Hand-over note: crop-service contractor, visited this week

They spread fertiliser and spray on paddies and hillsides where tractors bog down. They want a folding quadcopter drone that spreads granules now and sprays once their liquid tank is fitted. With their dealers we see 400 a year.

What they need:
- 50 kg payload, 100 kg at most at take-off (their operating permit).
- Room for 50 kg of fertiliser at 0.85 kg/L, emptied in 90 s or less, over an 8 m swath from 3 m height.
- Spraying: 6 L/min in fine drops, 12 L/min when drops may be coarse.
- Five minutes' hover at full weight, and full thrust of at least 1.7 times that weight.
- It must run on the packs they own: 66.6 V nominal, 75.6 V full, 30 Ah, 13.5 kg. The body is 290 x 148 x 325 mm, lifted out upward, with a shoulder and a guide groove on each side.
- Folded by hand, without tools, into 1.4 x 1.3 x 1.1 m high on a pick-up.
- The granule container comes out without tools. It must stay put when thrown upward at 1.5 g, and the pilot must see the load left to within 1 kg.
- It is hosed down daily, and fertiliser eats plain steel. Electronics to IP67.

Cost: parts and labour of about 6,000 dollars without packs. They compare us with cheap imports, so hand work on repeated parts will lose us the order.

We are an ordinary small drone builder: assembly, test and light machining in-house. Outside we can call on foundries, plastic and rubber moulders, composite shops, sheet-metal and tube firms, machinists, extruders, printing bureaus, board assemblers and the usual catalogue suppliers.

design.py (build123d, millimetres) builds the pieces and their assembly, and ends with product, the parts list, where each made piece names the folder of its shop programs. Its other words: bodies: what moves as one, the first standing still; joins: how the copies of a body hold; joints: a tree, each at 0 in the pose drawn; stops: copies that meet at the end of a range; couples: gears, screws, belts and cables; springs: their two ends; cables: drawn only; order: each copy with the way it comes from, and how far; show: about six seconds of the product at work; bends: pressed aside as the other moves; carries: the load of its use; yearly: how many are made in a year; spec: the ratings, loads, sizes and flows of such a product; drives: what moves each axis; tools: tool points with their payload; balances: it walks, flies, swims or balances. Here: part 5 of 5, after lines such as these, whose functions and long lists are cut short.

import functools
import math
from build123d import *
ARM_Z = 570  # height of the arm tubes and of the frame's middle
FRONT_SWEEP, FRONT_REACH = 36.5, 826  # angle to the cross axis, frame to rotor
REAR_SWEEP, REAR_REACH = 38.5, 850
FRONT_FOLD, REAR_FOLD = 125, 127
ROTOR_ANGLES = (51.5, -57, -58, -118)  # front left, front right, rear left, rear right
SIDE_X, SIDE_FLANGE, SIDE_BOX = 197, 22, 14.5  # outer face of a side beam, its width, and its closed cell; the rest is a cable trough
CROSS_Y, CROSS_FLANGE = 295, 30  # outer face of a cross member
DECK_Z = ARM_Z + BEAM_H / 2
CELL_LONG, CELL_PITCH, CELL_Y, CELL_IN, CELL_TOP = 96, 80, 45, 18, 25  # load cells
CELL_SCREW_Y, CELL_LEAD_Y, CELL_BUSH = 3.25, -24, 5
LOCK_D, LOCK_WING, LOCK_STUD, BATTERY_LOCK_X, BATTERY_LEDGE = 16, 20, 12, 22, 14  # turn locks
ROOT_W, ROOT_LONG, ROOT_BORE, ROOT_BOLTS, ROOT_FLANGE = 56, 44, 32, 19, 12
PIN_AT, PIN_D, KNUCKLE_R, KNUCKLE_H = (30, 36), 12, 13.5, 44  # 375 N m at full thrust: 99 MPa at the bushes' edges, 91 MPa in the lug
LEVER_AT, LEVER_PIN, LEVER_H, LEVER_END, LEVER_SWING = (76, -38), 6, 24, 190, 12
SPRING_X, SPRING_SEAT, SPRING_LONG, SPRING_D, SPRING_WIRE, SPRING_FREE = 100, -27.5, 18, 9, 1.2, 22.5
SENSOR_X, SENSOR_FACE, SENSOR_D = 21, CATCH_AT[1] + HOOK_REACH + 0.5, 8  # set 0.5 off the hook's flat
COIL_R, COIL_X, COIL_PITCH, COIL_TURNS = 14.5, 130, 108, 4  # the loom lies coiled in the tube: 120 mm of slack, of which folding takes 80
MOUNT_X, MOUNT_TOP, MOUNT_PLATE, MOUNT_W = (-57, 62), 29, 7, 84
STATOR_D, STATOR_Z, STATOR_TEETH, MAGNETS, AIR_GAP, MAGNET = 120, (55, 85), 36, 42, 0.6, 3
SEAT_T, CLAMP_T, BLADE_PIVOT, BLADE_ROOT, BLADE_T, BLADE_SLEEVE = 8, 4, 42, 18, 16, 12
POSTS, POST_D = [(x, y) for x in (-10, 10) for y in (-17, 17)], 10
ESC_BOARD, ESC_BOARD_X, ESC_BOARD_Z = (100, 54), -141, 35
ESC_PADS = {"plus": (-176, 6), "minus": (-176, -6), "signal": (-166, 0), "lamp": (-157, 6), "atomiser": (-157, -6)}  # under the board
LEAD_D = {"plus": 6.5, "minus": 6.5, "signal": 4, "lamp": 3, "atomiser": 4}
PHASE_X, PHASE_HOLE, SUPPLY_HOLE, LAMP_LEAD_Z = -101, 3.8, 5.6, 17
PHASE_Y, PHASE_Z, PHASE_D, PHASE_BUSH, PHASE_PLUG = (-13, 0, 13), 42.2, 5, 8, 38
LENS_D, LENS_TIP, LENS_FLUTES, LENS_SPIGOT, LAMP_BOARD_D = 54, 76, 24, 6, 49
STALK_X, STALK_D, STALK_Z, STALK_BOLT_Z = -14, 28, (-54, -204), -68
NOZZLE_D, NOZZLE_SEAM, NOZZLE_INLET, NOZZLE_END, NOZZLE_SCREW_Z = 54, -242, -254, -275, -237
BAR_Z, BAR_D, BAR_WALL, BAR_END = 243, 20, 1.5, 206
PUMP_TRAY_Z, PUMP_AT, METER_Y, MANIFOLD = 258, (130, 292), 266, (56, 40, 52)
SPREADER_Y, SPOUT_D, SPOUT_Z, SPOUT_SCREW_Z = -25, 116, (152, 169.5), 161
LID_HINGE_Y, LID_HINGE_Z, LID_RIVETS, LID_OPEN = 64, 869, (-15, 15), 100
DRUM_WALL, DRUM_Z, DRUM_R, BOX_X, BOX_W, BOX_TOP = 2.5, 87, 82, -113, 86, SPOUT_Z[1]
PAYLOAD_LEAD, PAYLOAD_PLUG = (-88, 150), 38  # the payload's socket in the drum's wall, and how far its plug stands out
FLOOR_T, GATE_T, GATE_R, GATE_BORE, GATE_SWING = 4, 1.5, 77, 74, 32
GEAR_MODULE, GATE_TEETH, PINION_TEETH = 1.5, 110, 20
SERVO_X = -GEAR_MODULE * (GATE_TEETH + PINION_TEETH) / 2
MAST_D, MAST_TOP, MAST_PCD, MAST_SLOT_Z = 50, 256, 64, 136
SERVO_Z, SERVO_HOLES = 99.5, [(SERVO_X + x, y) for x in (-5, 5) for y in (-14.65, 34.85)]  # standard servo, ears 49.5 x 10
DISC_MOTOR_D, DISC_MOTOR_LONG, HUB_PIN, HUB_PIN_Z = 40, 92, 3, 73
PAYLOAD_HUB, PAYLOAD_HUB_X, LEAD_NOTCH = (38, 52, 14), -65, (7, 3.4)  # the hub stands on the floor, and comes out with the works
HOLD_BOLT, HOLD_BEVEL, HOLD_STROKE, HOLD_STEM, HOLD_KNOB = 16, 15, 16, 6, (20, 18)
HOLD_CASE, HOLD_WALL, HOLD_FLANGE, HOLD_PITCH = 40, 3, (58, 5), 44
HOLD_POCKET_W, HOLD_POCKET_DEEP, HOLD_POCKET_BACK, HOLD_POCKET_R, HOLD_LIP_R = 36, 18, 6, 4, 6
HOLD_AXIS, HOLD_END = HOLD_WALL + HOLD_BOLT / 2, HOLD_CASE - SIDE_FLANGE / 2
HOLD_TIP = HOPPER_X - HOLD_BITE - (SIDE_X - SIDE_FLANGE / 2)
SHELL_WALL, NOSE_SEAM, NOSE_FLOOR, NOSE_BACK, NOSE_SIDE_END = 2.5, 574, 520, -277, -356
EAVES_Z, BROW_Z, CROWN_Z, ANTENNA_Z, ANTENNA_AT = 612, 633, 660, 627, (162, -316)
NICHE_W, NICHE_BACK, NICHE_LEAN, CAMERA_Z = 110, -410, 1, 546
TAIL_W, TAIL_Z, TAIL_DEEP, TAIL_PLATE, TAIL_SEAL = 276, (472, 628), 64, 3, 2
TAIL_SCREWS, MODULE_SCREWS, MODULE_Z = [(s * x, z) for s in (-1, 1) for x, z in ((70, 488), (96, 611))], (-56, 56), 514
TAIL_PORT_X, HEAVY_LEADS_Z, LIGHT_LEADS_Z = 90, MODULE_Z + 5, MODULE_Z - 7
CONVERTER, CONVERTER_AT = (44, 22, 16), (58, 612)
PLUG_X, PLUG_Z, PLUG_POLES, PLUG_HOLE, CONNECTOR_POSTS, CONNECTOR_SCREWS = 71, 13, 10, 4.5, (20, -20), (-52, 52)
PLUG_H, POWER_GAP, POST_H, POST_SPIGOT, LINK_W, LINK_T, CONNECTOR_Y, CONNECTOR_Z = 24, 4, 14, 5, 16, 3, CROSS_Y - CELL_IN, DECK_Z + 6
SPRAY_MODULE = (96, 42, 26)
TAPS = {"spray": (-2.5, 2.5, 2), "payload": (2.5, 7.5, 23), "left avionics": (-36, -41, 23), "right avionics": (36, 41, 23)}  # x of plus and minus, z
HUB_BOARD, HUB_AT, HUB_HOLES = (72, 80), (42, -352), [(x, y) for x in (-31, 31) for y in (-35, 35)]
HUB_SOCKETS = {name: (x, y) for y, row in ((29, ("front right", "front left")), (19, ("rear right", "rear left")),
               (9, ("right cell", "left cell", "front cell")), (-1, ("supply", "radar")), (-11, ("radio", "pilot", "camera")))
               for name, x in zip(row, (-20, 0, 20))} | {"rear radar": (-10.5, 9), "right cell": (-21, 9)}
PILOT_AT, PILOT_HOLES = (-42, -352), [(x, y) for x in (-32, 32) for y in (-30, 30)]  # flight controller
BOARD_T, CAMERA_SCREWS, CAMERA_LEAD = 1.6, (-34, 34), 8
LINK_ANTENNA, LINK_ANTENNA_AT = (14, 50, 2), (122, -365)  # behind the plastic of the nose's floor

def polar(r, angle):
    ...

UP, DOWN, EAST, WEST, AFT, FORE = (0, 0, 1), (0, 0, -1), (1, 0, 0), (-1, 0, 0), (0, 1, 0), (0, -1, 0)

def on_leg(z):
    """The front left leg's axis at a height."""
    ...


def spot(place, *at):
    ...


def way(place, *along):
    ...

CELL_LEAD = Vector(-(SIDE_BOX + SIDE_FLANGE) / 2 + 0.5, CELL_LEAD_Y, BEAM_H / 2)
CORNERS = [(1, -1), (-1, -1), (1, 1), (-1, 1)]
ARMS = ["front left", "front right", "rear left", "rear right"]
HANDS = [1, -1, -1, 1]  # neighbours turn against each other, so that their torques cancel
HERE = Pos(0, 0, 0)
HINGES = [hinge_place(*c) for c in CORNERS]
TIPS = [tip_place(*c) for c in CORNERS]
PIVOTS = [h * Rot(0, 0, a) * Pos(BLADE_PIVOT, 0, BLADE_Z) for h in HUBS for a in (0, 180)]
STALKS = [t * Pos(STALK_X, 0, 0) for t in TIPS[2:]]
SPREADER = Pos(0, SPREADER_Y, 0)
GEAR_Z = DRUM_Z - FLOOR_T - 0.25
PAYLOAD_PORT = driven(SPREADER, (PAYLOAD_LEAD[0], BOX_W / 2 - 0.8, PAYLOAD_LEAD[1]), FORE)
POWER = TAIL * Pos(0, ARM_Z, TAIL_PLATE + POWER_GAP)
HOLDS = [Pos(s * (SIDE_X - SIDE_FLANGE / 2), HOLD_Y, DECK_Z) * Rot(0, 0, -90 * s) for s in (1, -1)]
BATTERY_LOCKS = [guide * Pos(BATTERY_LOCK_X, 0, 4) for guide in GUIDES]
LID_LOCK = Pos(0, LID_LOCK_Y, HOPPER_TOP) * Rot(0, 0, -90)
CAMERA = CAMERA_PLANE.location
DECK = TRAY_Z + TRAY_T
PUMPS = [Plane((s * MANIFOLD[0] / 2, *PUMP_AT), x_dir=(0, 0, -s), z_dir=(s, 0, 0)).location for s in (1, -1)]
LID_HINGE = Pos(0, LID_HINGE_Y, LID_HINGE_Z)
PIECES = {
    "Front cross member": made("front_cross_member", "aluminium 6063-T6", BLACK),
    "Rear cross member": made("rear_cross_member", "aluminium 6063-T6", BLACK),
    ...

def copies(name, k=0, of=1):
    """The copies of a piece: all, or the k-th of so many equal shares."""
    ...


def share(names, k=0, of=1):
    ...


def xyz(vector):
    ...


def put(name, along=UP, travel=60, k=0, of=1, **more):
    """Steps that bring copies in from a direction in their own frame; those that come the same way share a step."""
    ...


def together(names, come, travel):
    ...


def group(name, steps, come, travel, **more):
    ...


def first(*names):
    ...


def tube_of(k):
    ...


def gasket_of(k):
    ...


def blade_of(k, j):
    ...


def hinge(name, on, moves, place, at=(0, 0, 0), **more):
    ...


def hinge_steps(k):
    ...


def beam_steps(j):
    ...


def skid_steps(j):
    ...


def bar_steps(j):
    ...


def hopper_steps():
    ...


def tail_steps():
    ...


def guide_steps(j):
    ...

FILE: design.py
ORDER = (
    first("Front cross member-1") + put("Tray nut", UP, 20) + put("Cell nut", UP, 20, 0, 3) + put("Port edging", UP, 20, 1, 4)
    + put("Front corner", EAST, 60) + put("Front frame screw") + beam_steps(0) + beam_steps(1)
    + group("rear frame", first("Rear cross member-1") + put("Connector nut", UP, 30) + put("Rear corner", EAST, 60)
    + group("tail plate", first("Tail plate-1") + put("Tail plate nut", UP, 20), AFT, 30) + put("Rear frame screw"), AFT, 80) + put("Side frame screw")
    + tail_steps() + guide_steps(0) + guide_steps(1) + put("Guide screw") + put("Load cell") + put("Cell screw")
    + [step for n in (1, 2) for step in together([f"Hopper catch case-{n}", f"Hopper catch bolt-{n}"], UP, 40)] + put("Hopper catch screw")
    + skid_steps(0) + skid_steps(1) + put("Socket screw", UP, 30) + bar_steps(0) + bar_steps(1)
    + [step for k in range(4) for step in hinge_steps(k)]
    + group("tray", first("Avionics tray-1") + put("Avionics nut", UP, 20), FORE, 60) + put("Port edging", UP, 20, 0, 4) + put("Tray screw", UP, 20)
    + put("Tray spacer") + put("Flight controller") + put("Hub board") + put("Avionics screw") + put("Radio") + put("Nose post")
    + group("nose bottom", first("Nose bottom-1") + put("Link antenna") + together(["Camera-1", *copies("Camera lamp")], FORE, 50) + put("Camera screw", UP, 20), DOWN, 70)
    + put("Nose screw", k=0, of=2)
    + group("nose top", first("Nose top-1") + put("Antenna") + put("Antenna nut", UP, 20), UP, 100) + put("Nose screw", k=1, of=2)
    + group("hopper", hopper_steps(), UP, 640, aside={bolt: xyz(way(hold, 0, HOLD_STROKE, 0)) for bolt, hold in zip(copies("Hopper catch bolt"), HOLDS)})
    + put("Payload plug", UP, 40)
    + group("disc", first("Spreader disc-1") + put("Vane") + put("Vane rivet", UP, 20), DOWN, 90) + put("Disc nut", DOWN)
    + put("Blade seat") + put("Hub post") + put("Blade sleeve") + put("Lower blade washer") + put("Blade CCW") + put("Blade CW") + put("Upper blade washer")
    + put("Blade clamp") + put("Hub screw") + put("Pivot screw")
    + put("Battery", UP, 560) + [step for n in (1, 2) for step in together([f"Battery lock post-{n}", f"Battery lock wing-{n}"], UP, 40)] + put("Battery lock nut", UP, 20)
)

ARM_PIECES = ["Arm socket", "Hinge pin", "Hinge washer", "Hinge nut", "Lever pin", "Latch spring", "Motor mount", "Mount screw", "Motor base", "Motor screw",
              "Stator", "Windings", "Bearing outer ring", "Controller case", "Socket liner", "Sleeve rivet", "Mount rivet", "Phase socket", "Phase plug",
              "Phase bush", "Thermal pad", "Capacitor pad", "Controller board", "Board screw", "Controller base", "Case screw", "Controller strap", "Strap screw", "Lamp lens", "Lamp board"]
STALK_PIECES = ["Stalk bracket", "Bracket screw", "Stalk", "Stalk screw", "Nozzle cap", "Nozzle body", "Nozzle screw", "Nozzle motor", "Nozzle motor screw",
    "Hose elbow", "Hose bush"]
ROTOR_PIECES = ["Rotor cap", "Rotor yoke", "Magnet ring", "Motor shaft", "Bearing inner ring", "Bearing spacer", "Cap spacer", "Shaft retainer", "Retainer screw",
                "Blade seat", "Blade clamp", "Hub post", "Hub screw", "Blade sleeve",
                "Lower blade washer", "Upper blade washer", "Pivot screw"]
POST_REL = Vector(POSTS[-1][0] - BLADE_PIVOT, POSTS[-1][1])
BLADE_SWING = round(math.degrees(math.atan2(POST_REL.Y, POST_REL.X) - math.asin((BLADE_ROOT + POST_D / 2) / POST_REL.length)), 1)
BODIES, JOINTS, STOPS, DRIVES, SPRINGS, JOINS, READY, STOWED = {"frame": ["Front cross member-1"]}, [], [], [], [], [], [], {}

for k, name in enumerate(ARMS):
    n, arm, rotor, lever, fold = k + 1, f"{name} arm", f"{name} rotor", f"{name} latch", f"{name} fold"
    BODIES[arm] = [tube_of(k), gasket_of(k), *share(ARM_PIECES, k, 4), *(share(STALK_PIECES, k - 2, 2) if k > 1 else [])]
    BODIES[lever], BODIES[rotor] = [f"Latch lever-{n}"], share(ROTOR_PIECES, k, 4)
    inboard = way(TIPS[k], *WEST)
    lie = math.degrees(math.atan2(inboard.Y, inboard.X)) + CORNERS[k][0] * (18 if k < 2 else -30)  # the folded blades lie along the arm, splayed clear of the hopper
    stow = {rotor: round((lie - 90 - ROTOR_ANGLES[k] + 180) % 360 - 180), f"{name} blade 1": 86, f"{name} blade 2": -86}
    before = {**stow, lever: LEVER_SWING, **({**READY[k - 2], f"{ARMS[k - 2]} fold": FRONT_FOLD} if k > 1 else {})}  # the front arms fold first
    READY.append(before)
    STOWED.update(stow)
    JOINTS += [hinge(fold, "frame", arm, HINGES[k], PIN_AT, range=[0, FRONT_FOLD if k < 2 else REAR_FOLD], after=before, holds_by=[f"Latch lever-{n}", f"Catch pin-{n}"]),
               hinge(lever, arm, lever, HINGES[k], LEVER_AT, range=[0, LEVER_SWING]), hinge(rotor, arm, rotor, TIPS[k])]
    STOPS += [{"joint": fold, "at": 0, "between": [f"Arm socket-{n}", f"Hinge root-{n}"]},
              {"joint": fold, "at": FRONT_FOLD if k < 2 else REAR_FOLD, "between": [tube_of(k), f"Arm clip-{n}"]},
              {"joint": lever, "at": 0, "between": [f"Latch lever-{n}", f"Arm socket-{n}"]}, {"joint": lever, "at": LEVER_SWING, "between": [f"Latch lever-{n}", tube_of(k)]}]
    for j in (0, 1):
        blade = f"{name} blade {j + 1}"
        BODIES[blade] = [blade_of(k, j)]
        JOINTS.append(hinge(blade, rotor, blade, PIVOTS[2 * k + j], range=[-BLADE_SWING, BLADE_SWING], holds_by=[f"Lower blade washer-{2 * k + j + 1}", blade_of(k, j)]))
    DRIVES.append({"joint": rotor, "by": [f"Stator-{n}", f"Magnet ring-{n}"], "rated": 14.4, "peak": 31, "speed": 20400})
    SPRINGS.append({"copy": f"Latch spring-{n}", "from": [arm, xyz(spot(HINGES[k], SPRING_X, SPRING_SEAT, 0))],
        "to": [lever, xyz(spot(HINGES[k], SPRING_X, SPRING_SEAT - SPRING_LONG, 0))]})
    JOINS += [[tube_of(k), f"Arm socket-{n}", "glue"], [f"Motor mount-{n}", tube_of(k), "clamp"], [f"Controller strap-{n}", tube_of(k), "clamp"],
              [f"Catch pin-{n}", f"Hinge root-{n}", "press"],
              [f"Lever pin-{n}", f"Arm socket-{n}", "press"], [f"Stator-{n}", f"Motor base-{n}", "glue"], [f"Motor shaft-{n}", f"Rotor cap-{n}", "press"],
              [f"Rotor yoke-{n}", f"Rotor cap-{n}", "glue"],
              [f"Magnet ring-{n}", f"Rotor yoke-{n}", "glue"], [f"Lamp lens-{n}", f"Motor mount-{n}", "glue"], [f"Lamp board-{n}", f"Lamp lens-{n}", "glue"],
              [f"Arm plug-{n}", "Power board-1", "solder"], [f"Root liner-{n}", f"Hinge root-{n}", "glue"], [f"Socket liner-{n}", f"Arm socket-{n}", "glue"],
              [f"Thermal pad-{2 * k + 1}", f"Controller case-{n}", "glue"], [f"Thermal pad-{2 * k + 2}", f"Controller base-{n}", "glue"],
              [gasket_of(k), f"Controller base-{n}", "glue"], [f"Capacitor pad-{n}", f"Controller case-{n}", "glue"],
              [f"Foot pad-{n}", f"Skid-{k // 2 + 1}", "press"], [f"Radar cheek-{n}", f"Crossbar-{k // 2 + 1}", "clamp"]]
    JOINS += [[copy, f"{host}-{n}", "press"]
              for piece, host in (("Hinge bush", "Hinge root"), ("Bearing outer ring", "Motor base"), ("Bearing inner ring", "Motor shaft"),
              ("Clip bumper", "Arm clip"), ("Phase bush", "Controller case"))
              for copy in copies(piece, k, 4)]
    for socket, plug in zip(copies("Phase socket", k, 4), copies("Phase plug", k, 4)):
        JOINS += [[socket, f"Controller board-{n}", "solder"], [plug, socket, "press"]]

for j, side in enumerate(("left", "right")):
    n, spinner, pump = j + 1, f"{side} atomiser", f"{side} pump"
    BODIES[spinner], BODIES[pump] = share(["Nozzle shaft", "Spinner", "Spinner cover", "Spinner screw"], j, 2), [f"Pump impeller-{n}"]
    JOINTS += [hinge(spinner, f"rear {side} arm", spinner, STALKS[j], (0, 0, NOZZLE_SEAM)), hinge(pump, "frame", pump, PUMPS[j], (0, 0, 35))]
    # The atomiser holds its full speed up to 3.3 L/min; the pump's whole 8 L/min is thrown as coarse drops, at 6600 rpm
    DRIVES += [{"joint": spinner, "by": [f"Nozzle motor-{n}", f"Nozzle shaft-{n}"], "rated": 0.25, "peak": 0.4, "speed": 96000},
        {"joint": pump, "by": [f"Pump body-{n}", f"Pump impeller-{n}"], "rated": 0.12, "peak": 0.25, "speed": 48000}]
    BODIES[f"{side} battery lock"] = [f"Battery lock wing-{n}"]
    JOINTS.append(hinge(f"{side} battery lock", "frame", f"{side} battery lock", BATTERY_LOCKS[j], (0, 0, BATTERY_LEDGE + 2),
        holds_by=[f"Battery lock post-{n}", f"Battery lock wing-{n}"]))
    catch, pair = f"{side} hopper catch", [f"Hopper catch case-{n}", f"Hopper catch bolt-{n}"]
    BODIES[catch] = pair[1:]
    JOINTS.append({"name": catch, "type": "slide", "on": "frame", "moves": catch, "at": xyz(spot(HOLDS[j], 0, 0, HOLD_AXIS)), "axis": xyz(way(HOLDS[j], *AFT)),
        "range": [0, HOLD_STROKE], "holds_by": pair})
    STOPS += [{"joint": catch, "at": at, "between": pair} for at in (0, HOLD_STROKE)]
    JOINS += [[nut, f"{side.title()} side beam-1", "crimp"] for nut in copies("Hopper catch nut", j, 2)]
    JOINS += [[nut, f"{side.title()} side beam-1", "crimp"] for nut in copies("Guide nut", j, 2) + copies("Cell nut", n, 3)] + [[f"Cell bush-{n}", f"{side.title()} side beam-1", "press"]]
    JOINS += [[f"Terminal post-{n}", f"Busbar-{n}", "solder"], [f"Avionics converter-{n}", "Tail plate-1", "glue"], [f"Link antenna-{n}", "Nose bottom-1", "glue"],
        [f"Port edging-{n}", "Front cross member-1", "press"], [f"Port edging-{n + 2}", "Tail plate-1", "press"], [f"Cell nut-{n}", "Front cross member-1", "crimp"]]
    JOINS += [[f"Stalk-{n}", f"Stalk bracket-{n}", "glue"], [f"Spinner screw-{n}", f"Nozzle shaft-{n}", "glue"]]
    JOINS += [[f"Hose bush-{n}", f"Motor mount-{n + 2}", "press"], [f"Stalk-{n}", f"Nozzle cap-{n}", "glue"], [f"Spinner cover-{n}", f"Spinner-{n}", "weld"],
        [f"Busbar-{n}", "Power board-1", "solder"], [f"Stirrer finger-{n}", "Stirrer-1", "press"], ["Battery-1", f"Battery guide-{n}", "rests"]]

BODIES.update({"disc": share(["Disc hub", "Disc motor shaft", "Hub set screw", "Hub pin", "Drive pin", "Spreader disc", "Vane", "Vane rivet", "Disc nut"]),
               "gate": ["Gate-1"], "gate servo": share(["Servo output", "Gate pinion", "Pinion screw"]),
               "stirrer": share(["Stirrer", "Stirrer motor shaft", "Stirrer set screw", "Stirrer finger"]),
               "lid": share(["Lid", "Lid gasket", "Lid hinge moving leaf", "Lid rivet"]),
               "lid lock": ["Lid lock wing-1"]})
SERVO_SWING = GATE_SWING * GATE_TEETH / PINION_TEETH
JOINTS += [hinge("disc", "frame", "disc", SPREADER, (0, 0, DRUM_Z)), hinge("stirrer", "frame", "stirrer", SPREADER, (0, 0, MAST_TOP)),
           hinge("gate servo", "frame", "gate servo", SPREADER, (SERVO_X, 0, DRUM_Z), range=[-SERVO_SWING, 0]),
           hinge("gate", "frame", "gate", SPREADER, (0, 0, GEAR_Z)),
           {"name": "lid", "type": "hinge", "on": "frame", "moves": "lid", "at": xyz(LID_HINGE.position), "axis": [-1, 0, 0], "range": [0, LID_OPEN],
           "after": {"lid lock": 180}, "holds_by": ["Lid hinge fixed leaf-1", "Lid hinge moving leaf-1"]},
           hinge("lid lock", "frame", "lid lock", LID_LOCK, (0, 0, 6), holds_by=["Lid lock post-1", "Lid lock wing-1"])]
# The open gate passes about 51 kg a minute; throwing that takes 1.3 N m at 500 rpm and 3.2 N m at 1200 rpm.
DRIVES += [{"joint": "disc", "by": ["Disc motor-1", "Disc motor shaft-1"], "rated": 3.2, "peak": 5, "speed": 7200},
           {"joint": "stirrer", "by": ["Stirrer motor-1", "Stirrer motor shaft-1"], "rated": 0.6, "peak": 1.2, "speed": 360},
           {"joint": "gate servo", "by": ["Servo case-1", "Servo output-1"], "rated": 0.7, "peak": 2, "speed": 375}]
JOINS += [["Hopper-1", cell, "rests"] for cell in copies("Load cell")] + [["Radio-1", "Flight controller-1", "glue"], ["Payload hub-1", "Drum floor-1", "glue"],
                                                                        ["Mast-1", "Mast foot-1", "glue"], ["Mast cap-1", "Mast-1", "glue"],
                                                                        ["Lid gasket-1", "Lid-1", "glue"], ["Drive pin-1", "Disc hub-1", "press"]]  # radio and payload hub: on foam tape
JOINS += [["Mast sleeve-1", "Mast-1", "press"], ["Payload plug-1", "Payload socket-1", "press"], ["Hub pin-1", "Disc hub-1", "press"], ["Tail gasket-1", "Tail plate-1", "glue"]]
JOINS += [[nut, f"{wall}-1", "crimp"] for piece, wall in (("Connector nut", "Rear cross member"), ("Tray nut", "Front cross member"), ("Spout nut", "Hopper"),
          ("Lid lock nut", "Hopper")) for nut in copies(piece)]
JOINS += [[nut, f"{sheet}-1", "press"] for piece, sheet in (("Tail plate nut", "Tail plate"),
          ("Avionics nut", "Avionics tray"), ("Pump tray nut", "Pump tray"), ("Meter nut", "Pump tray"))
          for nut in copies(piece)]
# Every screw in a metal thread gets medium threadlocker; it is listed as glue only for those that spin
JOINS += [[copy, f"{host}-{k + 1}", "glue"] for piece, host in (("Retainer screw", "Motor shaft"), ("Hub screw", "Rotor cap"), ("Pivot screw", "Blade seat"))
    for k in range(4) for copy in copies(piece, k, 4)]


def cable(d, finish, *runs):
    """A cable through runs of (body, place, corners); each corner is rounded to over three diameters."""
    corners = [(body, spot(place, *at)) for body, place, points in runs for at in points]
    ways = [(b[1] - a[1]).normalized() for a, b in zip(corners, corners[1:])]
    through = [[corners[0][0], xyz(corners[0][1]), xyz(ways[0])]]
    for (body, at), before, after in zip(corners[1:], ways, ways[1:]):
        reach = 3.2 * d * math.tan(math.radians(before.get_angle(after)) / 2)
        through += [[body, xyz(at - before * reach), xyz(before)], [body, xyz(at + after * reach), xyz(after)]] if reach > 0.5 else [[body, xyz(at), xyz(after)]]
    return {"d": d, "finish": finish, "through": through + [[corners[-1][0], xyz(corners[-1][1]), xyz(ways[-1])]]}


def on_frame(*points):
    return "frame", HERE, points


def hub_socket(name, z, shift=0):
    """From a socket on the hub board straight up to a height."""
    x, y = HUB_AT[0] + HUB_SOCKETS[name][0] + shift, HUB_AT[1] + HUB_SOCKETS[name][1]
    return [(x, y, DECK + 4 + BOARD_T), (x, y, z)]


def from_hub(name, s, x, z, shift=0):
    """From the hub board through the front cross member's port, and behind it to the left (1) or the right (-1)."""
    return [*hub_socket(name, z, shift), (s * x, -CROSS_Y - 12, z), (s * x, BEHIND_PORT, z), (s * 120, BEHIND_PORT, z)]


def along_trough(s, z, end):
    return [(s * TROUGH_X, -190, z), (s * TROUGH_X, end, z)]


def through_tail(x, aft):
    """Forward through a port of the tail plate."""
    return [(x, aft, LIGHT_LEADS_Z), (x, BEFORE_TAIL, LIGHT_LEADS_Z)]


def from_tap(name, aft):
    plus, minus, z = TAPS[name]
    at = spot(POWER, (plus + minus) / 2, z, BOARD_T)
    return [at, (at.X, aft, at.Z)]


def through_hinge(k, start, z, phase, *in_tube):
    """In at a corner, through the hinge, in a loose coil along the tube, and on to the arm's tip."""
    root, arm = TIPS[k] * Pos(-(FRONT_REACH if k < 2 else REAR_REACH), 0, 0), f"{ARMS[k]} arm"
    coil = [(COIL_X + COIL_PITCH * i / 8, *polar(COIL_R, phase + 45 * i)) for i in range(8 * COIL_TURNS + 1)]
    return ("frame", root, [(start, 0, z), (ROOT_LONG - 10, 0, z)]), (arm, root, [(ROOT_LONG + 14, 0, z), (84, 0, z), (COIL_X - 4, *coil[0][1:]), *coil[1:]]), (arm, TIPS[k], in_tube)


def up_to_board(pad, z):
    x, y = ESC_PADS[pad]
    return (x - 50, y, z), (x, y, z), (x, y, ESC_BOARD_Z)


# Rails. Battery, 66.6 V (75.6 V full), 230 A in hover at 100 kg and 660 A for seconds: blade connector, two bolted copper links of 48 mm2 and the busbars of the power board;
#   the pack's own button and protection switch everything off. Four arm plugs, 57 A each in hover and 158 A for seconds: two 10 mm2 leads to each controller board,
#   which drives its rotor motor by three plugged phase leads (82 A in hover, 163 A for seconds), feeds its lamp (12 V) and, on a rear arm, its atomiser motor (75 V, 7 A).
# Four taps on the power board, each with its own fuse: the spray module (15 A; it gives each pump 24 V, 5 A and 11 A at most), the payload hub (15 A; disc motor,
#   stirrer motor, gate servo), and two avionics converters (3 A each). Either converter alone carries the hub board's 24 V, 2.5 A, through its own lead and diode.
# 12 V, 3 A from the hub board: camera, radio, all three radars, flow meter, latch sensors. 5 V, 2 A: flight controller. 3.3 V: load cells.
# One CAN bus joins flight controller, controllers, radars, flow meter, spray module and payload hub. The rotors are sensorless and have no brakes; the radio's stop command disarms them, and an open latch blocks arming.
# The 8 mm "cables" are hoses, 8 x 6. Plugs at the bought units, and the silicone that seals the leads in the drum's partition and the tail's ports and terminal holes, are not drawn
RED, SHEATH, TROUGH_X, BEHIND_PORT, BEFORE_TAIL = "#a82018 rubber", "black rubber", SIDE_X - SIDE_BOX - 3.8, CROSS_FLANGE + 4.5 - CROSS_Y, CROSS_Y - CROSS_FLANGE - 9
TAIL_FACE, CABLES = CROSS_Y + TAIL_PLATE, []
for k, ((s, end), name) in enumerate(zip(CORNERS, ARMS)):
    arm, front = f"{name} arm", end < 0
    for pad, finish, up in (("plus", RED, 1), ("minus", SHEATH, -1)):
        z, bore, low = ARM_Z - end * PLUG_Z + up * PLUG_POLES / 2, 3.5 * up - 7, ARM_Z - 23 + 3.5 * up
        x, aft = s * (TAIL_PORT_X - 1.5 + 9 * end - 4.5 * up), TAIL_FACE + (57 if front and up > 0 else 51)
        plug = [(s * PLUG_X, TAIL_FACE + POWER_GAP + BOARD_T + PLUG_H, z), (s * PLUG_X, aft, z), (x, aft, HEAVY_LEADS_Z), (x, BEFORE_TAIL, HEAVY_LEADS_Z)]
        way_in = [(s * 142, BEFORE_TAIL, low), (s * TROUGH_X, 206, low), (s * TROUGH_X, -170, low)] if front else [(s * 132, BEFORE_TAIL, ARM_Z + bore - 6)]
        CABLES.append(cable(LEAD_D[pad], finish, on_frame(*plug, *way_in), *through_hinge(k, -40 if front else -34, bore, 45 * up - 90, *up_to_board(pad, -4))))
    for d, shift, z, inward in ((LEAD_D["signal"], -2, ARM_Z + (3 if front else -2), through_hinge(k, -40, 3, 135, *up_to_board("signal", -12 if front else 4))),
            (2.5, 3, ARM_Z + (-4.5 if front else -7.5), [("frame", HINGES[k], [(-32, -9, 0), (SENSOR_X, -9, 0), (SENSOR_X, SENSOR_FACE + 16, 0)])])):
        CABLES.append(cable(d, SHEATH, on_frame(*from_hub(name, s, 11 if front else 7, z, shift), *([] if front else along_trough(s, z, 196))), *inward))
    CABLES += [cable(PHASE_D, SHEATH, (arm, TIPS[k],
        [(PHASE_X - 3 + PHASE_PLUG, y, PHASE_Z), (-56 + abs(y) / 8, y, PHASE_Z), (-48 + abs(y) / 8, y, STATOR_Z[0] - 7.5)])) for y in PHASE_Y]
    CABLES.append(cable(LEAD_D["lamp"], SHEATH,
        (arm, TIPS[k], [(*ESC_PADS["lamp"], ESC_BOARD_Z), (*ESC_PADS["lamp"], LAMP_LEAD_Z), (MOUNT_X[1] - LENS_SPIGOT - BOARD_T, ESC_PADS["lamp"][1], LAMP_LEAD_Z)])))
    if not front:
        CABLES.append(cable(LEAD_D["atomiser"], SHEATH,
            (arm, TIPS[k], [(*ESC_PADS["atomiser"], ESC_BOARD_Z), (*ESC_PADS["atomiser"], -2), (STALK_X - 4.5, 0, -2), (STALK_X - 4.5, 0, NOZZLE_SEAM + 30)])))
        meter, spout, hose_x = PUMP_TRAY_Z + 16, spot(PUMPS[k - 2], 19, 42, 19), STALK_X + 36
        CABLES.append(cable(8, SHEATH, on_frame(spout, spout + Vector(0, 16, 0), (s * 10, METER_Y - 52, meter), (s * 10, METER_Y - 36, meter))))  # hose from pump to meter
        riser = on_frame((s * 10, METER_Y + 36, meter), (s * 10, METER_Y + 65, meter), (s * 10, METER_Y + 55, 380), (s * 112, 258, 490), (s * 100, 258, ARM_Z + 9.5))
        stalk = [(-230, 14, 4), (-130, 14, 4), (-70, 0, 9), (STALK_X + 2.5, 0, 9), (STALK_X + 2.5, 0, -88), (STALK_X + 19, 0, -116), (STALK_X + 19, 0, -160),
            (hose_x, 0, -205), (hose_x, 0, NOZZLE_INLET + 24)]
        CABLES.append(cable(8, SHEATH, riser, *through_hinge(k, -45, 9.5, 45, *stalk)))  # hose from meter to atomiser
for s, side in ((1, "left"), (-1, "right")):
    lead, (cx, cz), face = SIDE_X + CELL_LEAD.X, CONVERTER_AT, TAIL_FACE + CONVERTER[2]
    cell = [(s * TROUGH_X, -190, DECK_Z - 13), (s * lead, CELL_LEAD_Y, DECK_Z - 13), (s * lead, CELL_LEAD_Y, DECK_Z + 9), (s * lead, CELL_Y - 32, DECK_Z + 9)]
    pump = [(s * SPRAY_MODULE[0] / 2, 316, LIGHT_LEADS_Z), *through_tail(s * 82, 316), (s * 14, 268, 318), (s * 60, 222, 326), (s * 118, 166, PUMP_AT[1]),
        (s * 118, PUMP_AT[0], PUMP_AT[1]), spot(PUMPS[s < 0], 0, 0, 70)]
    coax = [(s * ANTENNA_AT[0], ANTENNA_AT[1], ANTENNA_Z - 10), (s * ANTENNA_AT[0], ANTENNA_AT[1], 594), (s * 92, -310, 594), (PILOT_AT[0] + s * 12, -315, 594),
        (PILOT_AT[0] + s * 12, -315, DECK + 34)]
    (ax, ay), radio = LINK_ANTENNA_AT, PILOT_AT[0] + s * 10
    link = [(s * ax, ay, NOSE_FLOOR + SHELL_WALL + LINK_ANTENNA[2]), (s * ax, ay, 592), (radio, ay - 6, 592), (radio, ay - 6, DECK + 48)]
    supply = [(s * (cx + 2), face, cz), (s * (cx + 2), face + 20, cz), (s * (cx + 2), face + 20, LIGHT_LEADS_Z), *through_tail(s * 75, face),
        (s * 138, BEFORE_TAIL, ARM_Z - 14), *along_trough(s, ARM_Z - 14, 200)[::-1], *from_hub("supply", s, 3, ARM_Z - 10, s * 2.5)[::-1]]
    CABLES += [cable(3, SHEATH, on_frame(*from_hub(f"{side} cell", s, 3, ARM_Z + 10), *cell)), cable(5, SHEATH, on_frame(*pump)), cable(2.5, SHEATH, on_frame(*coax)),
        cable(2, SHEATH, on_frame(*link)), cable(3, SHEATH, on_frame(*supply)),
        cable(3, SHEATH, on_frame(*from_tap(f"{side} avionics", face + 12), (s * (cx - 8), face + 12, cz), (s * (cx - 8), face, cz)))]
BAR_Y, BEHIND_LEG, METER_TOP, HUB_TOP = on_leg(BAR_Z).Y, Vector(-10, 13.5, 0), PUMP_TRAY_Z + 30, DRUM_Z + PAYLOAD_HUB[0]
CABLES += [
    cable(4, SHEATH, on_frame(*from_tap("spray", 317), (0, 317, MODULE_Z + SPRAY_MODULE[1] / 2))),  # 75 V to the spray module
    cable(3, SHEATH, on_frame(*hub_socket("front cell", DECK_Z + 14), (0, -CROSS_Y - 10, DECK_Z + 14), (0, 7 - CROSS_Y, DECK_Z + 14))),
    cable(4, SHEATH, on_frame(*from_hub("radar", 1, 7, ARM_Z + 7)[:-1], (60, BEHIND_PORT, 574), (120, BEHIND_PORT, 520), on_leg(460) + BEHIND_LEG, on_leg(290) + BEHIND_LEG,
        (175, BAR_Y + 16, BAR_Z + 6), (70, BAR_Y + 16, BAR_Z + 6), (20, BAR_Y + 16, BAR_Z + 30), (20, BAR_Y - 12.5, BAR_Z + 30))),
    cable(4, SHEATH, on_frame((0, BAR_Y - 12.5, BAR_Z + 30), (0, BAR_Y + 30, BAR_Z + 24), (0, BAR_Y + 30, BAR_Z - 22))),  # obstacle radar to terrain radar
    cable(4, SHEATH, on_frame(*from_hub("rear radar", -1, 7, ARM_Z + 7), *along_trough(-1, ARM_Z + 7, 190), (-132, 252, 545), (-40, 258, 470), (0, 276, 420),
        (0, 300, BAR_Z + 58), (0, 9 - BAR_Y, BAR_Z + 58))),  # 12 V and CAN to the rear radar
    cable(4, SHEATH, on_frame((-20, 9 - BAR_Y, BAR_Z + 58), (-20, METER_Y + 14, BAR_Z + 62), (-20, METER_Y + 14, METER_TOP))),  # on to the flow meter
    cable(3, SHEATH, on_frame((0, METER_Y - 10, METER_TOP), (0, METER_Y - 10, 330), *through_tail(TAIL_PORT_X, 310)[::-1],
        (SPRAY_MODULE[0] / 2, 310, MODULE_Z - 16))),  # CAN on to the spray module, and from there in the payload's lead
    cable(6, SHEATH, on_frame(*from_tap("payload", 342), (-5, 342, LIGHT_LEADS_Z), *through_tail(-TAIL_PORT_X, 342), (-110, 256, 310), (PAYLOAD_LEAD[0], 110, 200),
        (PAYLOAD_LEAD[0], 70, PAYLOAD_LEAD[1]), spot(PAYLOAD_PORT, 0, 0, PAYLOAD_PLUG))),  # to the plug outside the drum
    cable(6, SHEATH, ("frame", SPREADER, [(PAYLOAD_LEAD[0], BOX_W / 2 - 10.8, PAYLOAD_LEAD[1]), (-102, -35, PAYLOAD_LEAD[1] + 10), (-70, -35, HUB_TOP + 3),
        (-70, 8, HUB_TOP + 3)])),  # its loop lets the works down far enough to unplug it
    cable(4, SHEATH, on_frame(CAMERA.position, (0, -394, CAMERA_Z), (0, -394, 582), *hub_socket("camera", 582)[::-1])),
    cable(4, SHEATH, on_frame((PILOT_AT[0] + 26, -380, 556), *hub_socket("pilot", 556)[::-1])),
    cable(3, SHEATH, on_frame((PILOT_AT[0] + 20, -363, 572), *hub_socket("radio", 572)[::-1])),
    cable(3, SHEATH, ("frame", SPREADER, [(SERVO_X, 18, SERVO_Z + 26.7), (SERVO_X, 18, HUB_TOP + 15), (-72, 18, HUB_TOP + 15), (-72, 18, HUB_TOP)])),
    *[cable(3, SHEATH, ("frame", SPREADER, [(PAYLOAD_HUB_X, y, DRUM_Z + 1.7), (-46, y, DRUM_Z + 1.7), (-41, y, MAST_SLOT_Z - 7.2), (-21.7, y, MAST_SLOT_Z - 7.2),
        (-21.7, y, z - 14), (-r - 1.4, y, z)])) for y, r, z in ((-1.6, DISC_MOTOR_D / 2, 166), (1.6, 14, 204))],  # disc and stirrer motors
]

# The discs turn clockwise, so that drag tightens their nuts and screws.
WORKING = {**{f"{name} rotor": 1080 * hand for name, hand in zip(ARMS, HANDS)}, "disc": -720, "stirrer": 180, "left atomiser": -1440, "right atomiser": -1440,
    "left pump": 1440, "right pump": 1440}
LATCHES = {f"{name} latch": LEVER_SWING for name in ARMS}
# One side is folded before the other: with both front arms back and the rear ones still out, the empty aircraft would sit back on its heels.
FOLDING = [{**STOWED, **LATCHES}, *[{f"{ARMS[k]} fold": FRONT_FOLD if k < 2 else REAR_FOLD} for k in (0, 2, 1, 3)]]
SHOW = ([{"move": move, "seconds": 0.35} for move in FOLDING] + [{"move": dict.fromkeys(move, 0), "seconds": 0.35} for move in reversed(FOLDING)]
        + [{"move": move, "seconds": 0.2} for move in ({"lid lock": 180}, {"lid": 70}, {"lid": 0}, {"lid lock": 0})]
        + [{"light": True, "seconds": 0.2}, {"move": {"gate servo": -SERVO_SWING}, "seconds": 0.3}, {"move": WORKING, "seconds": 2.5, "steady": True}])

product = {
    "name": "Folding four-rotor spreading and spraying drone, 50 kg payload",
    "yearly": 400,
    "pieces": PIECES,
    "bodies": BODIES,
    "joins": JOINS,
    "joints": JOINTS,
    "stops": STOPS,
    "couples": [{"follows": "gate", "drive": "gate servo", "ratio": -PINION_TEETH / GATE_TEETH, "between": ["Gate-1", "Gate pinion-1"]}],
    "bends": [[bumper, tube_of(k)] for k in range(4) for bumper in copies("Clip bumper", k, 4)],
    "springs": SPRINGS,
    "drives": DRIVES,
    "tools": [{"on": "Hopper-1", "at": [0, SPREADER_Y, 500], "payload_kg": 50}],
    "balances": True,
    "cables": CABLES,
    "order": ORDER,
    "show": SHOW,
    "carries": [{"on": ["Hopper-1"], "newtons": 490}],
    "spec": {
        "grams": 48900,
        "volts": 66.6,
        "ip": 67,  # of the sealed units, the motor controllers and the gasketed tail; the hub board is lacquered, in a nose that drains
        "loads": [{"on": f"Motor mount-{k + 1}", "newtons": 490, "way": list(UP), "at": xyz(spot(tip, 0, 0, MOUNT_TOP))} for k, tip in enumerate(TIPS)]
        + [{"on": bolt, "newtons": 460, "way": list(UP), "at": xyz(spot(hold, 0, HOLD_TIP + HOLD_POCKET_R, HOLD_WALL))}
           for bolt, hold in zip(copies("Hopper catch bolt"), HOLDS)],  # the full hopper thrown upward at 1.5 g
        # Yaw twists the frame: 100 N up on one diagonal and down on the other moves the motors about 6 mm
        # Each pump gives its atomiser about 8 L/min at 1.2 bar. The liquid tank, which takes the hopper's place and feeds the coupling, is not drawn
        "flows": [{"of": "water", "bar": 2, "in": [0, PUMP_AT[0] + MANIFOLD[1] / 2 + 28, PUMP_AT[1]], "out": xyz(spot(pump, 19, 40, 19)), "bore": 6} for pump in PUMPS],
    },
}
